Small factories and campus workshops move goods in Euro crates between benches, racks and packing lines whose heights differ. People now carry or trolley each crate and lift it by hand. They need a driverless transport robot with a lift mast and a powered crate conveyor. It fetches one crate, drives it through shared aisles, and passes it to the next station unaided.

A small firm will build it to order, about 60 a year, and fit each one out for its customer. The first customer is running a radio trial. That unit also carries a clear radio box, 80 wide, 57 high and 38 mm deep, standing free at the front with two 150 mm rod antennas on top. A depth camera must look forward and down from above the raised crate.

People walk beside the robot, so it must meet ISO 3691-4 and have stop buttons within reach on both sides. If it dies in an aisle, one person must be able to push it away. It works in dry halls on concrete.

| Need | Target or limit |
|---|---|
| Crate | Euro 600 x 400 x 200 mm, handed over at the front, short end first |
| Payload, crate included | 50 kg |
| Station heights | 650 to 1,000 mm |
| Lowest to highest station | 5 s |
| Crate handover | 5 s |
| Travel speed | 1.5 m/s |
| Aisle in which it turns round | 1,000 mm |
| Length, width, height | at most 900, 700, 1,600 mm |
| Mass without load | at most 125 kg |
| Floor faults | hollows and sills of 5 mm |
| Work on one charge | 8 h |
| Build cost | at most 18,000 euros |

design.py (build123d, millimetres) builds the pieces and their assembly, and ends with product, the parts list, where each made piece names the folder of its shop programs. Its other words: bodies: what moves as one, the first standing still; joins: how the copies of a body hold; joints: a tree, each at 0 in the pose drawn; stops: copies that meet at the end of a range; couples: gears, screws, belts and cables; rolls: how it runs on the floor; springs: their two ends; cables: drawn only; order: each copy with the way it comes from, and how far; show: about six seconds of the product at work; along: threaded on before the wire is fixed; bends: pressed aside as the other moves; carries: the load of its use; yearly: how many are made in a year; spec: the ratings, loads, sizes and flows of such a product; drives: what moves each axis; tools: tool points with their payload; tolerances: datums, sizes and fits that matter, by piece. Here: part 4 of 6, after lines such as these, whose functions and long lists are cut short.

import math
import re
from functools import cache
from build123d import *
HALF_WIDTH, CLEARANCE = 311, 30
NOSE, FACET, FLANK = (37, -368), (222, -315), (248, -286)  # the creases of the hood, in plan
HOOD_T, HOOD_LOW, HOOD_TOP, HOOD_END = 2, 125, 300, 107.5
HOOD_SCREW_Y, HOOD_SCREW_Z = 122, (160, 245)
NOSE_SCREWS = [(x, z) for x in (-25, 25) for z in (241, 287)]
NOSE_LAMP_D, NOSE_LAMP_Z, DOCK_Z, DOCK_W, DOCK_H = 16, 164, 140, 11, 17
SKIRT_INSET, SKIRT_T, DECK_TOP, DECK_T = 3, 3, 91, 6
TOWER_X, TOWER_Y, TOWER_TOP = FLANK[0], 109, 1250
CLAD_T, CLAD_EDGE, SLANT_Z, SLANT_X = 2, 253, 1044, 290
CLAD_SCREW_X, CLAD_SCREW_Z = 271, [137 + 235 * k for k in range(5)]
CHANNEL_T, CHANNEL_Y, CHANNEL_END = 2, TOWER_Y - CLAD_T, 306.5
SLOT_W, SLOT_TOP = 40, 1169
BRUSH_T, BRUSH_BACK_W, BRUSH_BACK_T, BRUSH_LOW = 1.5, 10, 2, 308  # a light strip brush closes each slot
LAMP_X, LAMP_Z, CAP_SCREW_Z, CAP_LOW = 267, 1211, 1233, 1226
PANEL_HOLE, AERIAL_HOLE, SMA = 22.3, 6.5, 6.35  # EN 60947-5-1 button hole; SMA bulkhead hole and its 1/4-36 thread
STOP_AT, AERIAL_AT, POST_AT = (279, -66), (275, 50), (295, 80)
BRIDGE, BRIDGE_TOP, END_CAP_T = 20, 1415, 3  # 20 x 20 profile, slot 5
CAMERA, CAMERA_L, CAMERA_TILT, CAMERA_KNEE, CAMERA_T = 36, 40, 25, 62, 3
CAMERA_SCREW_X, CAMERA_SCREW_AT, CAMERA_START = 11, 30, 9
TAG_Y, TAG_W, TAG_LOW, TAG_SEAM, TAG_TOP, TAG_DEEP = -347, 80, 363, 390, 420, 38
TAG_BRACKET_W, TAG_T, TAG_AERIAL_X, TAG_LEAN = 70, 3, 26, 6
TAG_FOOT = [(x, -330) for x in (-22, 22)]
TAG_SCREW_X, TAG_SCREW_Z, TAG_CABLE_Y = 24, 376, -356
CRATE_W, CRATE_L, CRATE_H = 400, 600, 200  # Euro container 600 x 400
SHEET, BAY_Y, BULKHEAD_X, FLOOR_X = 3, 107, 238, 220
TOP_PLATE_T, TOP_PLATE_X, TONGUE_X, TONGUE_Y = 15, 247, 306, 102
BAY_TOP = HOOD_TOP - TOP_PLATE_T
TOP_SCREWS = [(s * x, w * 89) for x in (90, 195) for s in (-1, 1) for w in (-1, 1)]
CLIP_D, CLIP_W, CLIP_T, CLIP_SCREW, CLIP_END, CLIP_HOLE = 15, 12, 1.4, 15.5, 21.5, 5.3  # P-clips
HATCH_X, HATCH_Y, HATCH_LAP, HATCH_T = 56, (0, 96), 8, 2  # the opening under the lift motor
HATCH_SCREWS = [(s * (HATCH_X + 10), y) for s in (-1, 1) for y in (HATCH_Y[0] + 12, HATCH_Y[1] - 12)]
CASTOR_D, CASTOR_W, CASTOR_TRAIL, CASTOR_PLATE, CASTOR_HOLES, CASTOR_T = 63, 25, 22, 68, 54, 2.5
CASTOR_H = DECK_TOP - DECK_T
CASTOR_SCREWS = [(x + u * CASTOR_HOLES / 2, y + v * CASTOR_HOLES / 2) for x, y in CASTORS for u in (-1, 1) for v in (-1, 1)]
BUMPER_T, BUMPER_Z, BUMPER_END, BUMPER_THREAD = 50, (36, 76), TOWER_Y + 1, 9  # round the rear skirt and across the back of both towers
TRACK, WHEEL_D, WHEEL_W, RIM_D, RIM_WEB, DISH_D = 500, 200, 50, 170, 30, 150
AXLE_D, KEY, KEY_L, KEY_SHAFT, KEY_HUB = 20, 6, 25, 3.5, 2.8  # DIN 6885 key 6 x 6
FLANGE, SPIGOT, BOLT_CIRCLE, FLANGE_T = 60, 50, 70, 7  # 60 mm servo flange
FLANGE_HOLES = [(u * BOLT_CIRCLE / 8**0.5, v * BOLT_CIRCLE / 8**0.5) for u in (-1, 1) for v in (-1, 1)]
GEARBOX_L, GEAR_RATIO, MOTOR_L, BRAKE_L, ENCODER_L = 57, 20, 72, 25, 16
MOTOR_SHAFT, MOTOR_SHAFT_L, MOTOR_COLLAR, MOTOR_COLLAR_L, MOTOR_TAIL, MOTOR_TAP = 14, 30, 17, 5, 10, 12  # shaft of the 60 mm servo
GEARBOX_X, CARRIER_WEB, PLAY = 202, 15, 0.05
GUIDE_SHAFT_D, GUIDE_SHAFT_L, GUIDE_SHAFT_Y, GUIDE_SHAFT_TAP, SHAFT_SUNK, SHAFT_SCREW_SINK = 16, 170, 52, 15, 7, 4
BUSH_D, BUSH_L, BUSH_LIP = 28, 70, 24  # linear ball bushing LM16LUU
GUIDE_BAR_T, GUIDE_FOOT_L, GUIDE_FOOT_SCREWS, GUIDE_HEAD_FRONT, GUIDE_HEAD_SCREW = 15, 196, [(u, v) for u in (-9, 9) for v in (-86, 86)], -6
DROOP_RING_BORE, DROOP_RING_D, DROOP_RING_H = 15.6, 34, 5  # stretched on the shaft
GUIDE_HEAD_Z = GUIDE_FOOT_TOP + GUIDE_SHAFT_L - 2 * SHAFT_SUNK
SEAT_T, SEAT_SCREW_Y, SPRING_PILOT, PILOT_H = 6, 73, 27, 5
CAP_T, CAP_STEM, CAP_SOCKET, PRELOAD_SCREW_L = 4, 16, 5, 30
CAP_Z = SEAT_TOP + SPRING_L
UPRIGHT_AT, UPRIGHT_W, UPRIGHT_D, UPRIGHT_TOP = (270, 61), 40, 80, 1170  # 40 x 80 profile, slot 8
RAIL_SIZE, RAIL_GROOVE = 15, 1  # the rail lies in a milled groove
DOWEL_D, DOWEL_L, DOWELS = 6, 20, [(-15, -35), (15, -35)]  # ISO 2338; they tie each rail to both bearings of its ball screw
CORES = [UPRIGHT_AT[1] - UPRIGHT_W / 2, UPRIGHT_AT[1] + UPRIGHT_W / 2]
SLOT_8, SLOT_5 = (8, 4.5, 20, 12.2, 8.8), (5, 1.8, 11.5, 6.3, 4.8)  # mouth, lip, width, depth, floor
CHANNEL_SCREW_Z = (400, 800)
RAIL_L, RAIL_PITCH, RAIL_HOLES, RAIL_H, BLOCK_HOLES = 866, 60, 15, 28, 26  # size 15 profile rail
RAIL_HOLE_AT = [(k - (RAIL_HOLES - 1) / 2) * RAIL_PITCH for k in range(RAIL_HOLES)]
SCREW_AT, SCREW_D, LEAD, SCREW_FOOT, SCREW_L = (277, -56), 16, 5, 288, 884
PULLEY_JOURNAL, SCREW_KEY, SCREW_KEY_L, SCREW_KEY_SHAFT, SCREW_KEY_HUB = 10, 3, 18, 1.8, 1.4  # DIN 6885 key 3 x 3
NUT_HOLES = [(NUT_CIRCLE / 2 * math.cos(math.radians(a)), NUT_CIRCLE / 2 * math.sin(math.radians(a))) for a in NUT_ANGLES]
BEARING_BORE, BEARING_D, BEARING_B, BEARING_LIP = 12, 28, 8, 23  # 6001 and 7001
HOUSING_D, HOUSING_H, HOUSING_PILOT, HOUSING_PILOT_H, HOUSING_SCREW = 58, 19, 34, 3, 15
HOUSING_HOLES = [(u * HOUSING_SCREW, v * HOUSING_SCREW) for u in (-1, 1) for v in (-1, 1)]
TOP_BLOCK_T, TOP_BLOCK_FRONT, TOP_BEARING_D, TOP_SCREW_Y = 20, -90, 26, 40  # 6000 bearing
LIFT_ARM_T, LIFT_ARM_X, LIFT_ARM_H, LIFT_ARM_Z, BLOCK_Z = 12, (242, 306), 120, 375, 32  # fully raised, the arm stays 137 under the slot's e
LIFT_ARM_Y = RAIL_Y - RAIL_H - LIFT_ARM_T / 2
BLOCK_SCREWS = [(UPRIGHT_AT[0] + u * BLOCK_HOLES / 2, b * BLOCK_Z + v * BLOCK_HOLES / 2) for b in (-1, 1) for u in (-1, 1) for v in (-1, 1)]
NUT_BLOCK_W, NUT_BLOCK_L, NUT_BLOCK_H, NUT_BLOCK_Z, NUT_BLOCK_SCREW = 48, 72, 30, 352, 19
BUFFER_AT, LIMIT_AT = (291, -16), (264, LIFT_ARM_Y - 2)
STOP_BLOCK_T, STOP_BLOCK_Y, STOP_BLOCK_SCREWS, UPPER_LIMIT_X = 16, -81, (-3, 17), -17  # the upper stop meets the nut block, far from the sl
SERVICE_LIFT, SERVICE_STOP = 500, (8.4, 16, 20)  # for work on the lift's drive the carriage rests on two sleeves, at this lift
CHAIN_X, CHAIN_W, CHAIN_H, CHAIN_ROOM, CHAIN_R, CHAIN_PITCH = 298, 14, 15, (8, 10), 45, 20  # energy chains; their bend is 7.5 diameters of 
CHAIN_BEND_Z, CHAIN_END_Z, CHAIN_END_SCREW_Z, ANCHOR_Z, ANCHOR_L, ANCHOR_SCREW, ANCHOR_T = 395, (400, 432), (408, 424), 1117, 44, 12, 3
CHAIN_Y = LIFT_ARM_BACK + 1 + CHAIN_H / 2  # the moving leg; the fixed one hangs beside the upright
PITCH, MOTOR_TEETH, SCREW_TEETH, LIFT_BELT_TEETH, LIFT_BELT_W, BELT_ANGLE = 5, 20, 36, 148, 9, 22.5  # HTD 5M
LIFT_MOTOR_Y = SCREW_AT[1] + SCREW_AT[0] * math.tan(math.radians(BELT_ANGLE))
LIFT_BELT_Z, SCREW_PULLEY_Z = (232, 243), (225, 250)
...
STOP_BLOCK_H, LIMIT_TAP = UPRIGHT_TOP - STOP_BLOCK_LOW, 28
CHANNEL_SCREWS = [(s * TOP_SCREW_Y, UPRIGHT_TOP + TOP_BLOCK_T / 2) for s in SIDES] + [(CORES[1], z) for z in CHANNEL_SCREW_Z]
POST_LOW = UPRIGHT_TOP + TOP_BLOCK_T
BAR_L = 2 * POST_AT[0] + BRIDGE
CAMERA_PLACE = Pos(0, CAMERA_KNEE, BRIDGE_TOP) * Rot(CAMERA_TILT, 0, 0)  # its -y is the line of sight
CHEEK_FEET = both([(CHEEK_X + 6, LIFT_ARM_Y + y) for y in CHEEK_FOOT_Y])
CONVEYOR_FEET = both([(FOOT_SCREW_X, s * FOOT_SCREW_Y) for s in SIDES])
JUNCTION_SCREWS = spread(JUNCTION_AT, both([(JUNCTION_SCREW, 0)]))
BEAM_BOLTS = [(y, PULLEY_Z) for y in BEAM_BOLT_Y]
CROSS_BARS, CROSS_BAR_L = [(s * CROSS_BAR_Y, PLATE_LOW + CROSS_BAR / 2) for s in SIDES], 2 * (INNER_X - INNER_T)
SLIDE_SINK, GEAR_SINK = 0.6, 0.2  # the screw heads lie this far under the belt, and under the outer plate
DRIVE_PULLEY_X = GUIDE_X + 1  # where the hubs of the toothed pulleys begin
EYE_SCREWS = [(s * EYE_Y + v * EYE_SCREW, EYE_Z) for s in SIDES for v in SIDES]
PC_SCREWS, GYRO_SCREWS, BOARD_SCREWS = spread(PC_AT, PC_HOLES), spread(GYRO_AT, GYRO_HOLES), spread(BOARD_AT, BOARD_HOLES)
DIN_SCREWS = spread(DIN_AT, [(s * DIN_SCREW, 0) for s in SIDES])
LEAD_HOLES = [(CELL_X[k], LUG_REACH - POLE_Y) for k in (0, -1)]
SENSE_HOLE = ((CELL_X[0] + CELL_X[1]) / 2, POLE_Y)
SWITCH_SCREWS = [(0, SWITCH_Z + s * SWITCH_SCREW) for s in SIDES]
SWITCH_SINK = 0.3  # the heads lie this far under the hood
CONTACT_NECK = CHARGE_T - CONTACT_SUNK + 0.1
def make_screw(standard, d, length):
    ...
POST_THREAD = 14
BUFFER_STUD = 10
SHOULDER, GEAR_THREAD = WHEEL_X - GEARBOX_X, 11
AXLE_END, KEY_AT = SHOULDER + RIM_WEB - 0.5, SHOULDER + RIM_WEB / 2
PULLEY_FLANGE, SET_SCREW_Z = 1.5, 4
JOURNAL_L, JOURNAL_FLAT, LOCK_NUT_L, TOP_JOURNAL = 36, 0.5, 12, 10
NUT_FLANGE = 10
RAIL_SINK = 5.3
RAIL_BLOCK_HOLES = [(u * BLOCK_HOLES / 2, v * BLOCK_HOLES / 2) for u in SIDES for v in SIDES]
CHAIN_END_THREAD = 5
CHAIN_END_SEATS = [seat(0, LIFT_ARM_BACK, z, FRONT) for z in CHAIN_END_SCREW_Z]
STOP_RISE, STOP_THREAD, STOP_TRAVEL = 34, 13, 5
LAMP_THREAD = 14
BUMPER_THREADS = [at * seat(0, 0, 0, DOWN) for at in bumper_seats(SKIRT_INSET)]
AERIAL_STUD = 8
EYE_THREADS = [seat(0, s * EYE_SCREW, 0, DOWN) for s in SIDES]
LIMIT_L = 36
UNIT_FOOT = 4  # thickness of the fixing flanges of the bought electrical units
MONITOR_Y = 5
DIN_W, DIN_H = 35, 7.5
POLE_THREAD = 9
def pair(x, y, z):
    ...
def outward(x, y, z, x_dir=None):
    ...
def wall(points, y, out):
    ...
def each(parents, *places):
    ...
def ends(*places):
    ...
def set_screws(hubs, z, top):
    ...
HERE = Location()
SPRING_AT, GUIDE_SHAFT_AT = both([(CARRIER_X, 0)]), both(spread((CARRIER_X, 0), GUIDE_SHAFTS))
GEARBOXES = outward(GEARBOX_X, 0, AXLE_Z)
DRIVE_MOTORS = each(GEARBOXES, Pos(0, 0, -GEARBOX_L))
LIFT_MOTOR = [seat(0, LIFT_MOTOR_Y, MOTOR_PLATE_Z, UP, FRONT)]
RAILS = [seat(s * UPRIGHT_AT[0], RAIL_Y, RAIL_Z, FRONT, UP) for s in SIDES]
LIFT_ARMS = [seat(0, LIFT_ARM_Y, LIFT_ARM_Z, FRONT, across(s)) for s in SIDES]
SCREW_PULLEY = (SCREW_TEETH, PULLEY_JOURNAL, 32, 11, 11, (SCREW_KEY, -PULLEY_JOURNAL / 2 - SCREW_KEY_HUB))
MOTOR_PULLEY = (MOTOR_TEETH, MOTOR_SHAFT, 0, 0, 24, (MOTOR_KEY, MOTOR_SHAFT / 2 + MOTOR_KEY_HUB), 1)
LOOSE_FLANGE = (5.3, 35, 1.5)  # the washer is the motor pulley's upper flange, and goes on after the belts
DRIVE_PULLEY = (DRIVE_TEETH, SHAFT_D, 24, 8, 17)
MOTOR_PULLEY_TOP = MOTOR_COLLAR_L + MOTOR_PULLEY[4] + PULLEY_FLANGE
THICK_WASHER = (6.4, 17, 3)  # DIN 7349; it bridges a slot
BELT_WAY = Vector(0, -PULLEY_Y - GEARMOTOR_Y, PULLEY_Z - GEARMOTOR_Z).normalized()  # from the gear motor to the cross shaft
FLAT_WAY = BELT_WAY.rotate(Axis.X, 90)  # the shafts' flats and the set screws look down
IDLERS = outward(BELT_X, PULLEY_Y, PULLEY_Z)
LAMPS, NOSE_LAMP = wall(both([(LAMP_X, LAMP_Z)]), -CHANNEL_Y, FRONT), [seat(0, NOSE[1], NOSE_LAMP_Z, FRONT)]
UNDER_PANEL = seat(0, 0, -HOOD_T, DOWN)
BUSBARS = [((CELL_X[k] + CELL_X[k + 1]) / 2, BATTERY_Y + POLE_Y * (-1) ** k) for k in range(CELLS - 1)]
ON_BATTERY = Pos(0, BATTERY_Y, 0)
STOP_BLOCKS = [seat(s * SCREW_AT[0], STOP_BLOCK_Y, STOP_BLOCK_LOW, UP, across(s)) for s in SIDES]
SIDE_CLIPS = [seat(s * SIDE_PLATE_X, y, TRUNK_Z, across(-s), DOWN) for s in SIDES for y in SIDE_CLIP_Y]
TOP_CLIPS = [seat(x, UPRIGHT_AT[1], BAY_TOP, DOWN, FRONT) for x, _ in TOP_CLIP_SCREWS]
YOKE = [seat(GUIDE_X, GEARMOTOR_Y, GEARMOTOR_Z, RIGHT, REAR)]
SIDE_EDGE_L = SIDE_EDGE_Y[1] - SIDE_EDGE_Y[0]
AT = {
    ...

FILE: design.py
    "Motor pulley": each(LIFT_MOTOR, Pos(0, 0, MOTOR_COLLAR_L)),
    "Motor pulley washer": each(LIFT_MOTOR, Pos(0, 0, MOTOR_PULLEY_TOP)),
    "Lift belt": [seat(0, LIFT_MOTOR_Y, z, (0, 0, s), (s * SCREW_AT[0], SCREW_AT[1] - LIFT_MOTOR_Y, 0)) for s, z in zip(SIDES, LIFT_BELT_Z)],
    "Belt sensor": level(BELT_SENSORS, SCREW_PULLEY_Z[1] + DISC_T + BELT_SENSOR_GAP, DOWN),
    "Belt sensor nut": level(BELT_SENSORS, HOOD_TOP),
    "Motor plate": [Pos(0, LIFT_MOTOR_Y, MOTOR_PLATE_Z)],
    "Motor post": level(MOTOR_POST_AT, MOTOR_PLATE_Z + MOTOR_PLATE_T),
    "Motor post washer": level(MOTOR_POST_AT, HOOD_TOP - POST_POCKET_DEEP),
    "Draw washer": wall(DRAW_SCREWS, BAY_Y, REAR),
    # towers and bridge
    "Left channel": [HERE],
    "Right channel": [HERE],
    "Channel nut": [seat(s * (UPRIGHT_AT[0] - UPRIGHT_W / 2 + SLOT_8[1]), CORES[1], z, across(-s)) for s in SIDES for z in CHANNEL_SCREW_Z],
    "Left cap": [HERE],
    "Right cap": [HERE],
    "Cladding": [HALF_TURN, HERE],
    "Brush back": pair(TOWER_X - BRUSH_BACK_T / 2, 0, 0),
    "Slot brush": pair(TOWER_X - BRUSH_BACK_T / 2, 0, 0),
    "Lamp": LAMPS,
    "Lamp nut": each(LAMPS, UNDER_PANEL),
    "Emergency stop body": pair(*STOP_AT, TOWER_TOP),
    "Emergency stop head": pair(*STOP_AT, TOWER_TOP),
    "Emergency stop contacts": pair(*STOP_AT, TOWER_TOP),
    "Emergency stop nut": each(pair(*STOP_AT, TOWER_TOP), UNDER_PANEL),
    "Tower antenna": pair(*AERIAL_AT, TOWER_TOP),
    "Antenna nut": each(pair(*AERIAL_AT, TOWER_TOP), UNDER_PANEL),
    "Bridge post": pair(*POST_AT, POST_LOW),
    "Bridge bar": [seat(0, POST_AT[1], BRIDGE_TOP - BRIDGE / 2, RIGHT)],
    "Bridge end cap": outward(BAR_L / 2, POST_AT[1], BRIDGE_TOP - BRIDGE / 2),
    "Camera bracket": [HERE],
    "Camera": [CAMERA_PLACE],
    "Bridge nut": pair(CAMERA_SCREW_X, POST_AT[1], BRIDGE_TOP - SLOT_5[1]),
    # carriage and conveyor
    "Carriage plate": [Pos(0, 0, CARRIAGE_LOW)],
    "Safety edge": [Pos(0, s * (CARRIAGE_Y - EDGE_W / 2), CARRIAGE_LOW) for s in SIDES],
    "Cheek": [seat(s * CHEEK_X, LIFT_ARM_Y, CARRIAGE_TOP, UP, across(s)) for s in SIDES],
    "Junction box": [seat(*JUNCTION_AT, CARRIAGE_TOP, UP, REAR)],
    "Lead grommet": outward(INNER_X, CHAIN_Y, LEAD_HOLE_Z),
    "Left inner plate": [HERE],
    "Right inner plate": [HERE],
    "Left outer plate": outward(OUTER_X, 0, PULLEY_Z, REAR)[:1],
    "Right outer plate": outward(OUTER_X, 0, PULLEY_Z, REAR)[1:],

    "Idler plate": outward(OUTER_X, 0, PULLEY_Z, REAR),
    "Cross bar": [Pos(0, y, z) for y, z in CROSS_BARS],
    "Service stop": wall(both([(STOW_X, CROSS_BARS[1][1])]), CROSS_BAR_Y + CROSS_BAR / 2, REAR),
    "Side edge": [seat(s * (OUTER_X + OUTER_T / 2), w * sum(SIDE_EDGE_Y) / 2, PLATE_LOW, UP, REAR) for s in SIDES for w in SIDES],
    "End edge": [Pos(0, y, PLATE_LOW) for y, _ in CROSS_BARS],
    "Guard edge": [seat(GUARD_EDGE_X, sum(GUARD_ENDS) / 2, GUARD_Z - GUARD_H / 2, UP, REAR)],
    "Beam": pair(BELT_X, 0, PULLEY_Z),
    "Beam sleeve": [seat(s * BELT_X - BEAM / 2 + BEAM_WALL, y, z, RIGHT) for s in SIDES for y, z in BEAM_BOLTS],
    "Slide strip": pair(BELT_X, 0, PULLEY_Z + BEAM / 2),
    "Left guide": [HERE],
    "Right guide": [HERE],
    "Beam nut": [seat(s * (GUIDE_X + GUIDE_T), y, z, across(s)) for s in SIDES for y, z in BEAM_BOLTS],
    "Cross shaft": [seat(0, -PULLEY_Y, PULLEY_Z, RIGHT, FLAT_WAY)],
    "Drive pulley": outward(BELT_X, -PULLEY_Y, PULLEY_Z, FLAT_WAY),
    "Shaft bearing inner ring": outward(OUTER_X, -PULLEY_Y, PULLEY_Z),
    "Shaft bearing outer ring": outward(OUTER_X, -PULLEY_Y, PULLEY_Z),
    "Idler pulley": IDLERS,
    "Idler axle": IDLERS,
    "Idler bearing inner ring": each(IDLERS, Pos(0, 0, -PULLEY_W / 2), Pos(0, 0, PULLEY_W / 2 - BEARING_B)),
    "Idler bearing outer ring": each(IDLERS, Pos(0, 0, -PULLEY_W / 2), Pos(0, 0, PULLEY_W / 2 - BEARING_B)),
    "Idler shim": each(IDLERS, Pos(0, 0, -BEAM / 2), Pos(0, 0, PULLEY_W / 2)),
    "Conveyor belt": pair(BELT_X, 0, PULLEY_Z),
    "Gear motor": [seat(GEARMOTOR_X, GEARMOTOR_Y, GEARMOTOR_Z, RIGHT)],
    "Gear motor plate": [seat(GEARMOTOR_X, GEARMOTOR_Y, GEARMOTOR_Z, RIGHT, REAR)],
    "Bearing yoke": YOKE,
    "Yoke bearing inner ring": each(YOKE, Pos(0, 0, YOKE_CLEAR)),
    "Yoke bearing outer ring": each(YOKE, Pos(0, 0, YOKE_CLEAR)),
    "Gear motor shaft": [seat(GEARMOTOR_X, GEARMOTOR_Y, GEARMOTOR_Z, RIGHT, FLAT_WAY)],
    "Toothed pulley": [seat(DRIVE_PULLEY_X, GEARMOTOR_Y, GEARMOTOR_Z, RIGHT, FLAT_WAY), seat(DRIVE_PULLEY_X, -PULLEY_Y, PULLEY_Z, RIGHT, FLAT_WAY)],
    "Drive belt": [seat(DRIVE_PULLEY_X + DRIVE_PULLEY[3] + PULLEY_FLANGE + DRIVE_PULLEY[4] / 2, GEARMOTOR_Y, GEARMOTOR_Z, RIGHT, BELT_WAY)],
    "Belt guard": [seat(GUIDE_X, GUARD_Y, GUARD_Z, RIGHT, REAR)],
    "Crate sensor": [seat(GUIDE_X + GUIDE_T, s * EYE_Y, EYE_Z, RIGHT) for s in SIDES],
    "Reflector": [seat(-GUIDE_X - GUIDE_T, s * EYE_Y, EYE_Z, LEFT) for s in SIDES],
    "Crate": [Pos(0, 0, BELT_TOP)],
    # electrics
    "Shelf": [Pos(0, 0, SHELF_Z)],
    "Shelf post": level(SHELF_POSTS, DECK_TOP),
    "Scanner bracket": [HERE],
    "Laser scanner": [Pos(0, SCANNER_Y, 0)],
    "Scanner window": [Pos(0, SCANNER_Y, 0)],
    "Docking sensor": [HERE, HALF_TURN * Pos(*TAIL_SENSOR_AT, DECK_TOP - SHELF_TOP)],
    "Computer": level([PC_AT], SHELF_TOP),
    "Gyro": level([GYRO_AT], SHELF_TOP),
    "DIN rail": level([DIN_AT], SHELF_TOP),
    **{name: [Pos(x, DIN_AT[1], SHELF_TOP)] for name, x in DIN_X.items()},
    "Board standoff": level(BOARD_SCREWS, SHELF_Z),
    "Light board": level([BOARD_AT], SHELF_Z + BOARD_POST),
    "Motor controller": wall([(x, WALL_UNIT_Z) for x in CONTROLLER_X], -BAY_Y, FRONT),
    "Brake release relay": wall([RELAY_AT], -BAY_Y, FRONT),
    "Fan frame": wall([FAN_AT], -BAY_Y, FRONT),
    "Fan rotor": wall([FAN_AT], -BAY_Y, FRONT),
    "Router": wall([(0, WALL_UNIT_Z)], -BAY_Y, FRONT),
    "Battery tray": [Pos(0, BATTERY_Y, DECK_TOP), Pos(0, BATTERY_Y, DECK_TOP) * HALF_TURN],
    "Battery cover": [Pos(0, BATTERY_Y, TRAY_TOP)],
    "Cell liner": [Pos(0, BATTERY_Y, TRAY_TOP)],
    "Cell separator": [seat(x + CELL[0] / 2, BATTERY_Y, CELL_Z + CELL[2] / 2, RIGHT) for x in CELL_X[:-1]],
    "Battery cell": [Pos(x, BATTERY_Y, CELL_Z) for x in CELL_X],
    "Cell pad": [ON_BATTERY],
    "End pad": outward(CASE_X - CASE_T - END_PAD, BATTERY_Y, CELL_Z + CELL[2] / 2),
    "Busbar": level(BUSBARS, POLE_Z),
    "Battery lug": pair(CELL_X[-1], BATTERY_Y - POLE_Y, POLE_Z),
    "Battery grommet": each([ON_BATTERY], *level(LEAD_HOLES + [SENSE_HOLE], CASE_TOP)),
    "Cell monitor": [Pos(0, BATTERY_Y + MONITOR_Y, CASE_TOP)],
    "Contactor": level(CONTACTORS, DECK_TOP),
    "Fuse holder": level([FUSE_AT], DECK_TOP),
    "Power splitter": level([SPLITTER_AT], DECK_TOP),
    "Precharge unit": [seat(*PRECHARGE_AT, DECK_TOP, UP, REAR)],
    "Release battery": level([RELEASE_BATTERY_AT], DECK_TOP),
    "Tail bracket": [HERE],
    "Main switch": [seat(0, TAIL_Y - SHEET, SWITCH_Z, REAR)],
    "Main switch nut": wall(SWITCH_SCREWS, TAIL_Y - SHEET - SWITCH_FOOT, FRONT),
    "Charge block": [seat(0, TAIL_Y, CHARGE_Z, REAR)],
    "Charge contact": [seat(0, TAIL_Y + CHARGE_T - CONTACT_SUNK, CHARGE_Z + z, REAR) for z in CONTACT_Z],
    "Charge lug": [seat(0, TAIL_Y + CHARGE_T - CONTACT_SUNK - CONTACT_NECK, CHARGE_Z + z, FRONT, DOWN) for z in CONTACT_Z],
}

CAP, BUTTON, SUNK, GRUB = "ISO4762", "ISO7380", "ISO10642", "ISO4026"
ON_UNIT = DECK_TOP + UNIT_FOOT
SCREWS = {  # standard, thread, length, seats
    "Castor screw, thread lock": (BUTTON, 6, 8, level(CASTOR_SCREWS, CASTOR_H - CASTOR_T, DOWN)),
    "Hatch screw": (BUTTON, 4, 8, level(HATCH_SCREWS, CLEARANCE - HATCH_T, DOWN)),
    "Side clip screw": (BUTTON, 5, 16, each(SIDE_CLIPS, seat(CLIP_SCREW, 0, -SHEET, DOWN))),
    "Top clip screw, thread lock": (CAP, 5, 12, each(TOP_CLIPS, Pos(CLIP_SCREW, 0, 2 * CLIP_T))),
    "Service lid screw": (BUTTON, 4, 10, level(SERVICE_SCREWS, HOOD_TOP + SERVICE_T)),
    "Bumper screw, thread lock": (BUTTON, 5, 10, each([HALF_TURN], *each(bumper_seats(SKIRT_INSET + SKIRT_T), seat(0, 0, 0, DOWN)))),
    "Top plate screw": (CAP, 6, 16, level(TOP_SCREWS, HOOD_TOP - TOP_SINK)),
    "Hood screw": (BUTTON, 4, 8, ends(*[at for z in HOOD_SCREW_Z for at in outward(FLANK[0], -HOOD_SCREW_Y, z)])),
    "Nose screw": (BUTTON, 4, 8, wall(NOSE_SCREWS, NOSE[1], FRONT)),
    "Tail screw": (BUTTON, 4, 8, wall(TAIL_SCREWS, -NOSE[1], REAR)),
    "Tag bracket screw": (BUTTON, 4, 8, level(TAG_FOOT, HOOD_TOP + TAG_T)),
    "Radio box screw": (BUTTON, 4, 10, wall(both([(TAG_SCREW_X, TAG_SCREW_Z)]), TAG_Y + TAG_T, REAR)),
    "Gearbox screw, thread lock": (CAP, 6, 25, each(GEARBOXES, *level(FLANGE_HOLES, CARRIER_WEB))),
    "Wheel motor screw": (CAP, 5, 16, each(DRIVE_MOTORS, *level(FLANGE_HOLES, -FLANGE_T, DOWN))),
    "Wheel screw, thread lock": (CAP, 8, 16, each(AT["Wheel washer"], Pos(0, 0, 2))),
    "Seat screw, thread lock": (CAP, 5, 16, each(AT["Spring seat"], *[Pos(0, s * SEAT_SCREW_Y, SEAT_T) for s in SIDES])),
    "Shaft foot screw, thread lock": (BUTTON, 6, 16, level(GUIDE_SHAFT_AT, CLEARANCE + SHEET + SHAFT_SCREW_SINK, DOWN)),
    "Shaft head screw, thread lock": (BUTTON, 6, 16, level(GUIDE_SHAFT_AT, GUIDE_HEAD_Z + GUIDE_BAR_T - SHAFT_SCREW_SINK)),
    "Guide foot screw, thread lock": (BUTTON, 6, 16, level(GUIDE_FOOT_BOLTS, CLEARANCE, DOWN)),
    "Guide head screw, thread lock": (CAP, 6, 16, wall(GUIDE_HEAD_BOLTS, BAY_Y, REAR)),
    "Preload screw": (GRUB, 8, PRELOAD_SCREW_L, level(SPRING_AT, CAP_Z + CAP_T - CAP_SOCKET + PRELOAD_SCREW_L)),
    "Upright screw": (CAP, 8, 30, level(both(CORE_AT), BAY_TOP, DOWN)),
    "Top block screw": (CAP, 8, 35, level(both(CORE_AT), POST_LOW)),
    "Stop block screw": (CAP, 5, 30, each(STOP_BLOCKS, *[Pos(x, 0, STOP_BLOCK_H + TOP_BLOCK_T) for x in STOP_BLOCK_SCREWS])),
    "Rail screw": (CAP, 4, 20, each(RAILS, *[Pos(x, 0, RAIL_SIZE - RAIL_SINK) for x in RAIL_HOLE_AT])),
    "Lift arm screw": (CAP, 4, 12, each(LIFT_ARMS, *level(BLOCK_SCREWS, LIFT_ARM_T / 2 - BLOCK_SINK))),
    "Chain end screw, thread lock": (CAP, 4, 16, wall(both([(CHAIN_X, z) for z in CHAIN_END_SCREW_Z]), LIFT_ARM_FACE, FRONT)),
    "Anchor screw": (CAP, 4, 12, each(AT["Anchor nut"], Pos(0, 0, SLOT_8[1] + ANCHOR_T))),
    "Ball nut screw": (CAP, 5, 20, each(AT["Ball nut"], *level(NUT_HOLES, -NUT_FLANGE, DOWN))),
    "Nut block screw": (CAP, 5, 80, each(pair(*SCREW_AT, 0), *wall(both([(NUT_BLOCK_SCREW, LIFT_ARM_Z)]), NUT_BLOCK_BACK - NUT_BLOCK_L, FRONT))),
    "Housing screw": (CAP, 5, 30, each(AT["Bearing housing"], *level(HOUSING_HOLES, -HOUSING_H, DOWN))),
    "Screw pulley set screw, thread lock": (GRUB, 5, 10, set_screws(AT["Screw pulley"], SET_SCREW_Z, PULLEY_JOURNAL / 2 - JOURNAL_FLAT + 10)),
    "Motor pulley screw, thread lock": (CAP, 5, 12, each(AT["Motor pulley washer"], Pos(0, 0, LOOSE_FLANGE[2]))),
    "Lift motor screw": (CAP, 5, 12, each(LIFT_MOTOR, *level(FLANGE_HOLES, -FLANGE_T, DOWN))),
    "Motor post screw": (BUTTON, 6, 20, each(AT["Motor post washer"], Pos(0, 0, THICK_WASHER[2]))),
    "Motor plate screw": (CAP, 6, 16, level(MOTOR_POST_AT, MOTOR_PLATE_Z, DOWN)),
    "Draw screw": (CAP, 6, 30, each(AT["Draw washer"], Pos(0, 0, THICK_WASHER[2]))),
    "Channel top screw": (BUTTON, 4, 8, [seat(s * TOWER_X, y, z, across(-s)) for s in SIDES for y, z in CHANNEL_SCREWS[:2]]),
    "Channel screw": (BUTTON, 4, 12, [seat(s * TOWER_X, y, z, across(-s)) for s in SIDES for y, z in CHANNEL_SCREWS[2:]]),
    "Channel foot screw, thread lock": (BUTTON, 4, 12, level(both(CHANNEL_FEET), HOOD_TOP + CHANNEL_T)),
    "Cap screw": (BUTTON, 4, 8, [seat(s * LAMP_X, w * CHANNEL_Y, CAP_SCREW_Z, (0, w, 0)) for s in SIDES for w in SIDES]),
    "Cladding screw": (BUTTON, 4, 8, [seat(s * CLAD_SCREW_X, w * TOWER_Y, z, (0, w, 0)) for s in SIDES for w in SIDES for z in CLAD_SCREW_Z[1:]]),
    "Ear screw": (BUTTON, 4, 8, ends(*wall(both([(CLAD_SCREW_X, CLAD_SCREW_Z[0])]), -TOWER_Y, FRONT))),
    "Post screw": (CAP, 5, 35, level(both([POST_AT]), UPRIGHT_TOP, DOWN)),
    "Bridge screw": (BUTTON, 5, 35, pair(*POST_AT, BRIDGE_TOP)),
    "Camera bracket screw": (BUTTON, 4, 8, pair(CAMERA_SCREW_X, POST_AT[1], BRIDGE_TOP + CAMERA_T)),
    "Camera screw": (BUTTON, 4, 8, each([CAMERA_PLACE], *pair(CAMERA_SCREW_X, -CAMERA_SCREW_AT, CAMERA_T))),
    "Cheek foot screw": (CAP, 6, 35, level(CHEEK_FEET, CARRIAGE_TOP + CHEEK_FOOT_H)),
    "Cheek screw": (CAP, 6, 25, [seat(s * CHEEK_X, LIFT_ARM_Y, LIFT_ARM_Z + z, across(-s)) for s in SIDES for z in CHEEK_SCREW_Z]),
    "Junction box screw": (CAP, 4, 12, level(JUNCTION_SCREWS, CARRIAGE_TOP + UNIT_FOOT)),
    "Conveyor foot screw, thread lock": (CAP, 6, 16, level(CONVEYOR_FEET, CARRIAGE_TOP + INNER_T)),
    "Beam bolt": (CAP, 6, 70, [seat(s * (INNER_X - INNER_T), y, z, across(-s)) for s in SIDES for y, z in BEAM_BOLTS]),
    "Cross bar screw, thread lock": (SUNK, 4, 12, [seat(s * (INNER_X - GEAR_SINK), y, z, across(s)) for s in SIDES for y, z in CROSS_BARS]),
    "Service stop screw": (CAP, 8, 45, each(AT["Service stop"], Pos(0, 0, SERVICE_STOP[2]))),
    "Slide screw, thread lock": (SUNK, 4, 10, level(both([(BELT_X, y) for y in SLIDE_SCREW_Y]), BELT_TOP - BELT_T - SLIDE_SINK)),
    "Drive pulley set screw, thread lock": (GRUB, 6, 20, set_screws(AT["Drive pulley"], 0, SHAFT_D / 2 - FLAT + 20)),
    "Toothed pulley set screw, thread lock": (GRUB, 5, 6, set_screws(AT["Toothed pulley"], SET_SCREW_Z, SHAFT_D / 2 - FLAT + 6)),
    "Idler jack screw, thread lock": (GRUB, 4, JACK_L, wall(both([(BELT_X + s * JACK_AT, PULLEY_Z) for s in SIDES]), PULLEY_Y - IDLER_SLOT_END + JACK_L, REAR)),
    "Gear motor screw, thread lock": (SUNK, 4, 10, each(AT["Gear motor"], *level(GEARMOTOR_HOLES, GEAR_PLATE_T - GEAR_SINK))),
    "Take-up screw": (CAP, 5, 50, each(YOKE, *level(GEAR_PLATE_SCREWS, YOKE_H - YOKE_SINK))),
    "Guard screw, thread lock": (CAP, 4, 55, each(AT["Belt guard"], *[Pos(0, s * GUARD_SCREW, GUARD_W) for s in SIDES])),
    "Crate sensor screw": (SUNK, 3, 8, [seat(s * GUIDE_X, y, z, across(-s)) for s in SIDES for y, z in EYE_SCREWS]),
    "Shelf screw": (CAP, 5, 10, wall(SHELF_SCREWS, -BAY_Y - SHELF_T, FRONT)),
    "Shelf post screw": (CAP, 6, 16, level(SHELF_POSTS, CASTOR_H, DOWN)),
    "Scanner bracket screw": (CAP, 6, 16, level(SHELF_POSTS, SHELF_TOP + SCANNER_BRACKET_T)),
    "Scanner screw": (CAP, 5, 10, wall(SCANNER_SCREWS, SCANNER_BACK + SCANNER_BRACKET_T, REAR)),
    "Docking sensor screw": (CAP, 3, 8, level(DOCK_SCREWS, SHELF_Z, DOWN)),
    "Tail sensor screw": (CAP, 3, 10, level(turned_round(TAIL_SENSOR_SCREWS), CASTOR_H, DOWN)),
    "Shelf unit screw": (CAP, 4, 10, level(PC_SCREWS + GYRO_SCREWS, SHELF_TOP + UNIT_FOOT)),
    "DIN rail screw": (BUTTON, 4, 8, level(DIN_SCREWS, SHELF_TOP + 1)),
    "Board screw": (CAP, 3, 8, level(BOARD_SCREWS, SHELF_Z + BOARD_POST + BOARD_SIZE[2])),
    "Wall unit screw": (CAP, 4, 10, wall(WALL_UNIT_SCREWS, -BAY_Y - UNIT_FOOT, FRONT)),
    "Fan screw, thread lock": (CAP, 4, 35, wall(FAN_SCREWS, -BAY_Y - FAN_T, FRONT)),
    "Battery case screw": (CAP, 5, 10, level(CASE_SCREWS, TRAY_TOP + CASE_T)),
    "Pole screw": (CAP, 6, 10, level([(x, BATTERY_Y + s * POLE_Y) for x in CELL_X for s in SIDES], POLE_Z + BUSBAR_T)),
    "Cell monitor screw": (CAP, 4, 10, each([ON_BATTERY], *level(MONITOR_HOLES, CASE_TOP + UNIT_FOOT))),
    "Power unit screw": (CAP, 5, 10, level(CONTACTOR_SCREWS + POWER_SCREWS, ON_UNIT)),
    "Tail bracket screw": (CAP, 5, 10, level(TAIL_FOOT, DECK_TOP + SHEET)),
    "Main switch screw": (SUNK, 4, 16, wall(SWITCH_SCREWS, TAIL_Y - SWITCH_SINK, REAR)),
    "Charge block screw": (CAP, 4, 12, wall([(0, CHARGE_Z + s * CHARGE_SCREW) for s in SIDES], TAIL_Y - SHEET, FRONT)),
    "Charge contact screw": (CAP, 5, 12, each(AT["Charge lug"], Pos(0, 0, BUSBAR_T))),
}
AT |= {name: seats for name, (*_, seats) in SCREWS.items()}
CLINCHED = {  # sheet is too thin to tap. The nut's screw, the thickness under that screw's head, and the piece that it is pressed into
    "Hatch nut": ("Hatch screw", HATCH_T + SHEET, "Floor"),
    "Hood nut": ("Hood screw", HOOD_T + SHEET, "Front bulkhead", "Rear bulkhead"),
    "Wall unit nut": ("Wall unit screw", UNIT_FOOT + SHEET, "Front bulkhead"),
    "Fan nut": ("Fan screw, thread lock", FAN_T + SHEET, "Front bulkhead"),
    "Ear nut": ("Ear screw", CLAD_T + SHEET, "Front bulkhead", "Rear bulkhead"),
    "Shelf nut": ("Shelf screw", SHELF_T + SHEET, "Front bulkhead"),
    "Nose nut": ("Nose screw", HOOD_T + SCANNER_BRACKET_T, "Scanner bracket"),
    "Tail nut": ("Tail screw", HOOD_T + SHEET, "Tail bracket"),
    "Lid nut": ("Tag bracket screw", TAG_T + HOOD_T, "Front lid"),
    "Cladding nut": ("Cladding screw", CLAD_T + CHANNEL_T, "Left channel", "Right channel"),
    "Tower cap nut": ("Cap screw", 2 * CHANNEL_T, "Left cap", "Right cap"),
    "Shelf unit nut": ("Shelf unit screw", UNIT_FOOT + SHELF_T, "Shelf"),
    "DIN rail nut": ("DIN rail screw", 1 + SHELF_T, "Shelf"),
    "Cell monitor nut": ("Cell monitor screw", UNIT_FOOT + CASE_T, "Battery cover"),
}
AT |= {nut: each(AT[screw], seat(0, 0, -grip, DOWN)) for nut, (screw, grip, *_) in CLINCHED.items()}


def screws(name):
    return [at * make_screw(*SCREWS[name][:3]) for at in AT[name]]


# ================================================================ what each piece is
STEEL, SHEET_STEEL, SHAFT_STEEL, ALU, SHEET_ALU, PROFILE_ALU, POM = "mild steel S235", "steel DC01", "steel C45", "aluminium 6061-T6", "aluminium 5052-H32", "aluminium 6063-T6", "acetal (POM)"
BLACK, WHITE, BRIGHT, ZINC = "black paint", "white paint", "aluminium", "zinc steel"
WELDED = ("Floor", "Side plate", "Front bulkhead", "Rear bulkhead", "Front deck", "Rear deck", "Skirt", "Rear skirt")
MADE = {
    (STEEL, BLACK): (*WELDED, "Tail bracket", "Tag bracket"),
    (SHEET_STEEL, BLACK): ("Floor hatch", "Scanner bracket", "Battery tray", "Battery cover"),
    (STEEL, ZINC): ("Motor plate", "Gear motor plate", "Nut bar", "Spring cap", "Pulse disc"),
    (SHAFT_STEEL, "bright steel"): ("Idler axle", "Cross shaft"),
    ("spring steel", ZINC): ("Spring",),
    (SHEET_ALU, WHITE): ("Front hood", "Front lid", "Rear hood", "Rear lid", "Cladding"),
    (SHEET_ALU, BRIGHT): ("Camera bracket", "Left inner plate", "Right inner plate", "Left guide", "Right guide"),
    (SHEET_ALU, "black anodised"): ("Service lid",),
    (SHEET_ALU, BLACK): ("Shelf", "Left channel", "Right channel", "Left cap", "Right cap"),
    (ALU, "black anodised"): ("Top plate", "Carriage plate", "Cheek", "Lift arm", "Cross bar"),
    (ALU, BRIGHT): ("Wheel rim", "Wheel carrier", "Guide foot", "Guide head", "Spring seat", "Bearing housing", "Nut block", "Left top block", "Right top block",
                    "Stop block", "Left outer plate", "Right outer plate", "Idler plate", "Bearing yoke", "Drive pulley", "Idler pulley"),
    (PROFILE_ALU, BRIGHT): ("Upright", "Bridge post", "Bridge bar", "Beam"),
    (POM, "white plastic"): ("Slide strip",),
    (POM, "black plastic"): ("Charge block",),
    ("PA12", "grey plastic"): ("Belt guard",),
    ("PP V0", "black plastic"): ("Cell liner", "Cell separator"),
    ("copper", "tin"): ("Busbar", "Charge contact"),
    ("FR4", "green plastic"): ("Light board",),
}


def threads(d, depth, seats, male=False, pitch=None):
    return [{"male": male, "d": d, "pitch": pitch or THREAD_PITCH[d], "from": list(at.position), "to": list((at * Pos(0, 0, -depth)).position)} for at in seats]


def unit(name, material, finish, grams, *thread_lists, **more):
    return {"bought": name, "material": material, "finish": finish, "grams": grams, **more} | ({"threads": sum(thread_lists, [])} if thread_lists else {})


def soft(name, grams, finish="black rubber"):
    return unit(name, "rubber", finish, grams, flexible=True)


def pulley(sizes, belt, grams):
    teeth, bore, hub = sizes[:3]
    name = f"timing pulley HTD 5M, {teeth} teeth, {belt} mm belt, bore {bore}" + " with keyway" * (len(sizes) > 5) + ", one flange" * (len(sizes) > 6)
    return unit(name, "aluminium 6061", BRIGHT, grams, *[threads(5, (hub - bore) / 2, [seat(hub / 2, 0, SET_SCREW_Z, RIGHT)])] * bool(hub))


def key(size, length, grams):
    return unit(f"parallel key DIN6885 A {size} x {size} x {length}, steel C45", "steel C45", "bright steel", grams)


def end_threads(length, tap):
    return threads(6, tap, [seat(0, 0, length), seat(0, 0, 0, DOWN)])


def push_button(piece, name):
    return {f"{piece} body": unit(name, "stainless steel 304", "stainless steel", 21.6, threads(RESET_BARREL, RESET_THREAD_L, [HERE], True, 1)),
            piece: unit(name, "stainless steel 304", "stainless steel", 3.6),
            f"{piece} nut": unit(name, "nickel brass", "nickel", 4.2, threads(RESET_BARREL, 3, [Pos(0, 0, -RESET_PANEL)], False, 1))}


def rim_edge(length):
    return unit(f"pressure-sensitive safety edge {RIM_EDGE[0]} x {RIM_EDGE[1]}, {length:g} long, self-adhesive, 8 mm overtravel, with a lead at each end", "TPE", "black rubber", round(length / 6))


def standoff(length):
    return unit(f"hexagon standoff M6 x {length}, female-female, 10 across flats, steel", "steel", ZINC, length / 2, end_threads(length, POST_THREAD))


def antenna(name, grams):
    return unit(name, "ABS", "black plastic", grams, threads(SMA, AERIAL_STUD, [HERE], True, SMA_PITCH))


SMA_PITCH, PANEL_PITCH = 0.706, 1.5
MOTOR = "brushless servo motor 60 mm, 24 V 200 W, 0.64 N m at 3000 rpm, keyed 14 mm shaft, with 1 N m spring brake and multiturn safety encoder with a second output"
GEARBOX = f"planetary gearbox 60 mm, {GEAR_RATIO}:1, two stages, sealed output bearings for 1.5 kN radial"
GEAR_MOTOR = "brushless gear motor 24 V 60 W with planetary gearbox 40:1 for 200 N radial, long shaft 12 h6, 0.25 N m spring brake, encoder and built-in controller with CANopen and safe torque off, 6 N m at 75 rpm"
BALL_SCREW = f"ball screw and nut {SCREW_D} x {LEAD}, thread {SCREW_L} long, 13.5 kN"
# The castors lead static charge from the chassis to the floor, through their screws in the decks' bare threads
CASTOR = f"swivel castor, top plate {CASTOR_PLATE} x {CASTOR_PLATE}, {CASTOR_D} x {CASTOR_W} polyurethane, 80 kg, antistatic to EN 12527"
STOP_BUTTON = "emergency stop button for a 22 mm hole, low red mushroom head, turn to release, two NC contacts"
RADIO = "5G radio module in a clear IP65 box, 12 V 4 W, two SMA sockets"
SCANNER = "safety laser scanner 270 degrees, 24 V 7 W, two OSSD outputs, Ethernet"
FOOT_BEARING = "angular contact ball bearing 7001, 12 x 28 x 8, sealed"
BUFFER = unit("rubber stop buffer 15 x 15 with M4 stud", "rubber", "black rubber", 6, threads(4, BUFFER_STUD, [HERE], True))
HARD_BUFFER = BUFFER | {"bought": "stop buffer 15 x 15 with M4 stud, polyurethane 90 Shore A, 600 N/mm", "material": "polyurethane"}
CHAIN = f"energy chain {CHAIN_ROOM[0]} x {CHAIN_ROOM[1]} inside, bend radius {CHAIN_R}, 42 links of {CHAIN_PITCH}, with two end brackets"

SLOT_WASHER = unit("thick washer DIN 7349, 6.4 x 17 x 3, steel", "steel", ZINC, 4.6)
SLOT_NUT = unit("sliding T-slot nut M4 for slot 8, steel", "steel", ZINC, 11, threads(4, 7.6, [Pos(0, 0, 1.2)]))
CABLE_CLIP = unit(f"nylon P-clip {CLIP_D} mm, {CLIP_W} wide, M5, black", "PA6", "black plastic", 1.6)
BRUSH = f"strip brush, bristles {SLOT_W} long, on a self-adhesive back {BRUSH_BACK_W} x {BRUSH_BACK_T}, {SLOT_TOP - BRUSH_LOW} long"
FAN_UNIT = f"axial fan {FAN} x {FAN} x {FAN_T}, 24 V 2 W, 38 m3/h, ball bearings"
PANEL_NUT = unit("thin panel nut M22x1.5, hexagon 27, 3 thick, brass", "brass", "nickel", 7, threads(22, 3, [Pos(0, 0, 3)], False, PANEL_PITCH))
BOUGHT = {
    **{name: {"bought": f"{standard} M{d}x{length}", "finish": ZINC} for name, (standard, d, length, _) in SCREWS.items()},
    **{name: {"bought": size} for name, size in {
        "Ledge nut": "CLINCH M6", "Board standoff": f"STANDOFF M3x{BOARD_POST}", "Preload nut": "ISO4032 M8", "End sensor nut": "ISO4035 M8x1",
        "Beam nut": "ISO7040 M6", "Main switch nut": "ISO10511 M4", "Side clip nut": "ISO7040 M5", "Belt sensor nut": "ISO4035 M8x1", "Upright dowel": f"ISO2338 {DOWEL_D}x{DOWEL_L}"}.items()},
    **{nut: {"bought": f"CLINCH M{SCREWS[screw][1]}"} for nut, (screw, *_) in CLINCHED.items()},
    **{f"{place} bearing {ring} ring": {"bought": f"BEARING {size}"} for place, size in (("Top", 6000), ("Shaft", 6001), ("Idler", 6001), ("Yoke", 6001)) for ring in ("inner", "outer")},
    "Foot bearing inner ring": unit(FOOT_BEARING, "bearing steel", "bright steel", 7),
    "Foot bearing outer ring": unit(FOOT_BEARING, "bearing steel", "bright steel", 15),
    "Large grommet": soft("push-in rubber grommet for a 40 mm hole, 40 x 32, 3 mm panel", 4),
    "Small grommet": soft("push-in rubber grommet for a 12 mm hole, 12 x 8, 3 mm panel", 1),
    "Deck grommet": soft("push-in rubber grommet for a 12 mm hole, 12 x 8, 6 mm panel", 1),
    "Battery grommet": soft("push-in rubber grommet for a 12 mm hole, 12 x 8, 2 mm panel", 1),
    "Lid grommet": soft("push-in rubber grommet for an 8 mm hole, 8 x 5, 2 mm panel", 0.3),
    "Lead grommet": soft("push-in rubber grommet for a 16 mm hole, 16 x 12, 4 mm panel", 1.5),
    "Bumper": unit(f"safety bumper {BUMPER_T} deep, foam on an aluminium rail, made to outline, 24 V, two channels, 25 mm overtravel", "polyurethane", "black rubber", 900, threads(5, BUMPER_THREAD, BUMPER_THREADS)),
    "Safety edge": unit(f"flat pressure-sensitive safety edge {EDGE_W} x {EDGE_H}, {EDGE_L} long, self-adhesive, with 8k2 end resistor", "TPE", "black rubber", 30),
    "Side edge": rim_edge(SIDE_EDGE_L), "End edge": rim_edge(CROSS_BAR_L), "Guard edge": rim_edge(GUARD_EDGE_L),
    "Side clip": CABLE_CLIP, "Top clip": CABLE_CLIP,
    "Brush back": unit(BRUSH, "PVC", "black plastic", 24),
    "Slot brush": unit(BRUSH, "PA6", "light grey plastic", 30, flexible=True),
    "Service stop": unit("spacer sleeve {} x {} x {}, steel, red".format(*SERVICE_STOP), "steel", "red paint", 23),
    "Fan frame": unit(FAN_UNIT, "PBT-GF30", "black plastic", 38),
    "Fan rotor": unit(FAN_UNIT, "PBT-GF30", "black plastic", 26),
    "Floor light": unit("LED light bar 24 V 2 W, green, 150 long, self-adhesive", "PC", "#20e0a0 plastic", 15),
    "Castor plate": unit(CASTOR, "steel", ZINC, 130),
    "Castor fork": unit(CASTOR, "steel", ZINC, 150),
    "Castor wheel": unit(CASTOR, "polyurethane", "dark grey plastic", 80),
    "Radio box": unit(RADIO, "PC", "clear", 30, threads(4, 9, wall(both([(TAG_SCREW_X, TAG_SCREW_Z - TAG_SEAM)]), TAG_DEEP / 2, REAR))),
    "Radio box lid": unit(RADIO, "PC", "clear", 30, threads(SMA, AERIAL_STUD, pair(TAG_AERIAL_X, 0, TAG_TOP - TAG_SEAM), False, SMA_PITCH)),
    "Radio module": unit(RADIO, "FR4", "#b02020 plastic", 20),
    "Radio box gland": unit(RADIO, "PA6", "white plastic", 4),
    "Thick antenna": antenna("hinged rod antenna 5G, SMA, 150 long", 22),
    "Thin antenna": antenna("hinged rod antenna 2.4 GHz, SMA, 150 long", 14),
    "Tower antenna": antenna("rod antenna 5G, SMA bulkhead, 200 long", 25),
    "Antenna nut": unit("thin panel nut 1/4-36, hexagon 7.9, 1.8 thick, brass", "brass", "nickel", 0.4, threads(SMA, 1.8, [Pos(0, 0, 1.8)], False, SMA_PITCH)),
    "Linear bushing": unit(f"linear ball bushing LM16LUU, {GUIDE_SHAFT_D} x {BUSH_D} x {BUSH_L}, sealed, 2.3 kN", "bearing steel", "bright steel", 135),
    "Guide shaft": unit(f"hardened and ground linear shaft {GUIDE_SHAFT_D} g6 x {GUIDE_SHAFT_L}, hard chromed, both ends tapped M6", "bearing steel", "bright steel", 260, end_threads(GUIDE_SHAFT_L, GUIDE_SHAFT_TAP)),
    "Top circlip": unit("shaft circlip DIN 471 10 x 1, groove 9.6 x 1.1", "spring steel", "blackened steel", 0.4, flexible=True),
    "Droop buffer": unit(f"rubber buffer ring {DROOP_RING_BORE} x {DROOP_RING_D} x {DROOP_RING_H}", "rubber", "black rubber", 4),
    "Bump buffer": BUFFER, "Lower buffer": HARD_BUFFER, "Upper buffer": HARD_BUFFER,
    "Gearbox": unit(GEARBOX, "steel", "dark grey paint", 750, threads(6, GEAR_THREAD, level(FLANGE_HOLES, 0)), threads(5, GEAR_THREAD, level(FLANGE_HOLES, -GEARBOX_L, DOWN))),
    "Gearbox output": unit(GEARBOX, "steel", "bright steel", 290, threads(8, 19, [Pos(0, 0, AXLE_END)])),
    "Gearbox input": unit(GEARBOX, "steel", "bright steel", 60),
    "Motor stator": unit(MOTOR, "steel", BLACK, 700),
    "Motor rotor": unit(MOTOR, "steel", "bright steel", 300, threads(5, MOTOR_TAP, [Pos(0, 0, MOTOR_SHAFT_L)])),
    "Motor key": unit(MOTOR, "steel C45", "bright steel", 4),
    "Motor brake": unit(MOTOR, "steel", ZINC, 350),
    "Motor encoder": unit(MOTOR, "PA6", "black plastic", 50),
    "Wheel key": key(KEY, KEY_L, 7),
    "Screw key": key(SCREW_KEY, SCREW_KEY_L, 1.2),
    "Tyre": unit(f"tyre band {WHEEL_D} x {WHEEL_W}, bore {RIM_D}, cast polyurethane 92 Shore A, for bonding", "polyurethane", "dark grey plastic", 520),
    "Wheel washer": unit("shaft end washer 8.4 x 30 x 2, steel", "steel", ZINC, 10),
    "Motor pulley washer": unit("large washer {} x {} x {}, steel".format(*LOOSE_FLANGE), "steel", ZINC, 11),
    "Motor post washer": SLOT_WASHER, "Draw washer": SLOT_WASHER,
    "Rail": unit(f"profile rail 15, {RAIL_L} long, holes at {RAIL_PITCH}", "bearing steel", "bright steel", 1250),
    "Rail block": unit("profile rail carriage 15, standard, 11.4 kN, with wipers", "bearing steel", "grey steel", 180, threads(4, 6, level(RAIL_BLOCK_HOLES, RAIL_H))),
    "Ball screw": unit(BALL_SCREW, "bearing steel", "bright steel", 1330, threads(BEARING_BORE, JOURNAL_L - 2 * BEARING_B + 1, [Pos(0, 0, 1 - 2 * BEARING_B)], True, 1)),
    "Ball nut": unit(BALL_SCREW, "bearing steel", "grey steel", 220),
    "Lock nut": unit("precision lock nut M12x1, 21 across, 12 long, self-locking", "steel", "blackened steel", 18, threads(BEARING_BORE, LOCK_NUT_L, [HERE], False, 1)),
    "End sensor": unit("inductive proximity sensor M8x1, not flush, 24 V, PNP, range 6 mm on all metals", "brass", "nickel", 12, threads(8, LIMIT_L, [HERE], True, 1)),
    "Belt sensor": unit(f"inductive proximity sensor M8x1, {BELT_SENSOR_L} long, flush, 24 V, PNP, range 2 mm, 2 kHz", "brass", "nickel", 18, threads(8, BELT_SENSOR_L, [HERE], True, 1)),
    "Screw pulley": pulley(SCREW_PULLEY, LIFT_BELT_W, 105),
    "Motor pulley": pulley(MOTOR_PULLEY, 2 * LIFT_BELT_W + 4, 36),
    "Toothed pulley": pulley(DRIVE_PULLEY, DRIVE_BELT_W, 58),
    "Lift belt": soft(f"timing belt HTD 5M with steel cords, {LIFT_BELT_W} wide, endless, {LIFT_BELT_TEETH * PITCH} long, {LIFT_BELT_TEETH} teeth", 28),
    "Drive belt": soft(f"high-torque timing belt HTD 5M, 420 N working pull, {DRIVE_BELT_W} wide, endless, {DRIVE_BELT_TEETH * PITCH} long, {DRIVE_BELT_TEETH} teeth", 14),
    "Conveyor belt": soft(f"flat conveyor belt {BELT_W} x {BELT_T}, endless, 1318 long before it is stretched to 1323, red grip cover", 160, "#96452f rubber"),
    "Motor post": unit(f"round standoff {MOTOR_POST_D} x {MOTOR_POST_L}, M6 female-female, aluminium", "aluminium", BRIGHT, 39, end_threads(MOTOR_POST_L, POST_THREAD)),
    "Shelf post": standoff(SHELF_Z - DECK_TOP),
    "Channel nut": SLOT_NUT, "Anchor nut": SLOT_NUT,
    "Bridge end cap": unit(f"end cap for {BRIDGE} x {BRIDGE} profile, black", "PA6", "black plastic", 1.3),
    "Bridge nut": unit("sliding T-slot nut M4 for slot 5, steel", "steel", ZINC, 2, threads(4, 4.4, [Pos(0, 0, 0.7)])),
    "Beam sleeve": unit(f"spacer sleeve 6.4 x {SLEEVE_D} x {BEAM - BEAM_WALL}, steel", "steel", ZINC, 13),
    "Energy chain": unit(CHAIN, "PA6-GF30", "black plastic", 100),
    "Chain anchor": unit(CHAIN, "PA6-GF30", "black plastic", 12),
    "Chain end": unit(CHAIN, "steel", ZINC, 38, threads(4, CHAIN_END_THREAD, CHAIN_END_SEATS)),
    **push_button("Reset button", "panel push button 19 mm, momentary, flush, 5 A"),
    **push_button("Release button", "panel push button 19 mm, momentary, flush, 5 A"),
    "Nose lamp": unit("shallow dome indicator for a 16 mm hole, 14 deep, with leads, LED, 24 V 0.5 W, yellow-green", "PC", "#c8e030 plastic", 7, threads(NOSE_LAMP_D, LAMP_THREAD, [HERE], True, 1)),
    "Nose lamp nut": unit("thin panel nut M16x1, hexagon 19, 2.5 thick, brass", "brass", "nickel", 2, threads(NOSE_LAMP_D, 2.5, [Pos(0, 0, 2.5)], False, 1)),
    "Lamp": unit("shallow dome indicator for a 22 mm hole, 14 deep, with leads, LED, 24 V 0.5 W, yellow-green", "PC", "#c8e030 plastic", 12, threads(22, LAMP_THREAD, [HERE], True, PANEL_PITCH)),
    "Lamp nut": PANEL_NUT,
    "Emergency stop nut": PANEL_NUT,
    "Emergency stop body": unit(STOP_BUTTON, "PA6", "#e8c010 plastic", 14, threads(22, STOP_THREAD, [HERE], True, PANEL_PITCH)),
    "Emergency stop head": unit(STOP_BUTTON, "PA6", "red plastic", 9),
    "Emergency stop contacts": unit(STOP_BUTTON, "PA6", "grey plastic", 28),
    "Camera": unit("depth camera, USB 3, 5 V 2.5 W", "aluminium", "light grey paint", 110, threads(4, 6, pair(CAMERA_SCREW_X, -CAMERA_SCREW_AT, 0))),
    "Junction box": unit("junction box 70 x 50 with terminals and glands", "PC", "grey plastic", 70),
    "Idler shim": unit("shim ring 12 x 17 x 1, steel", "steel", "bright steel", 1),
    "Gear motor": unit(GEAR_MOTOR, "steel", "light grey paint", 1500, threads(4, 8, level(GEARMOTOR_HOLES, 0))),
    "Gear motor shaft": unit(GEAR_MOTOR, "steel", "bright steel", 55),
    "Crate sensor": unit("retro-reflective photoelectric sensor, 24 V, PNP", "ABS", "black plastic", 30, threads(3, 7, EYE_THREADS)),
    "Reflector": unit("prismatic reflector for a light barrier, with two M3 inserts", "ABS", "light grey plastic", 7, threads(3, 7, EYE_THREADS)),
    "Crate": unit(f"Euro stacking crate {CRATE_L} x {CRATE_W} x {CRATE_H}", "HDPE", "white plastic", 2000, prop=True),
    "Laser scanner": unit(SCANNER, "aluminium", "#e8c010 paint", 950, threads(5, 9, wall(SCANNER_SCREWS, SCANNER_L / 2, REAR))),
    "Scanner window": unit(SCANNER, "PC", "black plastic", 250),
    "Docking sensor": unit("laser distance sensor, 10-30 V, RS-485", "ABS", "black plastic", 20, threads(3, 6, level(DOCK_SCREWS, SHELF_TOP, DOWN))),
    "Computer": unit("fanless industrial computer 12 V 25 W, with CAN, RS-485, Ethernet and USB", "aluminium", "dark grey paint", 1100),
    "Gyro": unit("gyro and accelerometer module, USB", "aluminium", "orange paint", 40),
    "DIN rail": unit(f"mounting rail EN 60715 {DIN_W} x {DIN_H}, {DIN_L} long", "steel", ZINC, 50),
    "Safety controller": unit("safety controller 24 V 5 W, with speed monitor for three encoders and two pulse sensors, and inputs for safety edges, with DIN rail clip", "PC", "#e8c010 plastic", 290),
    "Sensor converter": unit("DC-DC converter 18-36 V to 24 V 60 W, with DIN rail clip", "PC", "blue plastic", 220),
    "Computer converter": unit("DC-DC converter 18-36 V to 12 V 60 W, with DIN rail clip", "PC", "blue plastic", 220),
    "Terminal block": unit("fused distribution terminals 24 V 60 A, with DIN rail clip", "PA6", "grey plastic", 90),
    "Motor controller": unit("brushless servo controller 24 V, 15 A, 40 A peak, CANopen, separate logic supply, safe stop 1 and safe torque off, brake output", "aluminium", "dark grey paint", 260),
    "Brake release relay": unit("relay module 24 V 6 A, two force-guided relays with diodes and mirror contacts, flange mounted", "PC", "grey plastic", 110),
    "Router": unit("industrial 5G router 12 V 6 W with Ethernet switch and one powered port", "aluminium", "grey paint", 330),
    "Battery cell": unit("lithium iron phosphate cell 3.2 V 40 Ah, one of 8 in series in a battery of 25.6 V 40 Ah", "aluminium", "blue plastic", 1050,
                         threads(6, POLE_THREAD, [Pos(0, s * POLE_Y, CELL[2] + POLE_H) for s in SIDES])),
    "Cell pad": unit("self-adhesive EPDM foam block 210 x 35 x 32", "foam", "black rubber", 25),
    "End pad": unit("self-adhesive EPDM foam sheet 136 x 116 x 6", "foam", "black rubber", 12),
    "Battery lug": unit("right-angle cable lug 10 mm2, M6", "copper", "tin", 7),
    "Charge lug": unit("right-angle cable lug 6 mm2, M5", "copper", "tin", 6),
    "Cell monitor": unit("battery protection and balancing unit 8S 100 A, with thermistors, CAN, a 2 A auxiliary output and a charge port with pilot input, two-pole relay and 30 A fuse", "aluminium", "red paint", 320),
    "Contactor": unit("DC contactor 100 A, 24 V coil, with mirror contact", "PA6", "black plastic", 190),
    "Fuse holder": unit("bolt-down fuse holder with 60 A fuse", "PA6", "black plastic", 60),
    "Precharge unit": unit("precharge unit 24 V, relay and 10 ohm resistor for 100 J pulses", "aluminium", "grey paint", 80),
    "Release battery": unit("backup battery 25.6 V 0.6 Ah, 2 A, lithium iron phosphate, protected; charges from its input, lets nothing back, and takes over when the input fails", "PC", "blue plastic", 220),
    "Power splitter": unit("two-pole power distribution block 100 A, with 10 A fused tap", "PA6", "grey plastic", 150),
    "Main switch": unit("battery main switch 100 A with key", "PA6", "red plastic", 110),
}
PIECES = {name: {"folder": name.lower().replace(" ", "_"), "material": material, "finish": finish} for (material, finish), names in MADE.items() for name in names} | BOUGHT
PIECES["Top plate"]["threads"] = threads(8, TOP_PLATE_T, level(both([LIMIT_AT]) + BELT_SENSORS, TOP_PLATE_T), False, 1)
PIECES["Stop block"]["threads"] = threads(8, LIMIT_TAP, [seat(UPPER_LIMIT_X, 0, 0, DOWN)], False, 1)

# ================================================================ copies by name
PLACE = {f"{name}-{k + 1}": at for name, places in AT.items() for k, at in enumerate(places)}
HAND = {-1: "left", 1: "right"}


def every(*names):
    return [f"{name}-{k + 1}" for name in names for k in range(len(AT[name]))]


def half(side, *names):
    """The copies on one side of the robot."""
    return [copy for name in names for k, copy in enumerate(every(name)) if (k < len(AT[name]) / 2) == (side < 0)]


def nth(k, *names):
    return [f"{name}-{k}" for name in names]


def one(side, *names):
    return nth((side + 3) // 2, *names)


def joined(how, first, second):
    """Copy by copy; a shorter list is shared out evenly."""
    a, b = every(first), every(second)
    n = max(len(a), len(b))
    return [[a[k * len(a) // n], b[k * len(b) // n], how] for k in range(n)]


def put(copies, way=UP, travel=60):
    return {"put": copies, "from": list(way), "travel": travel}
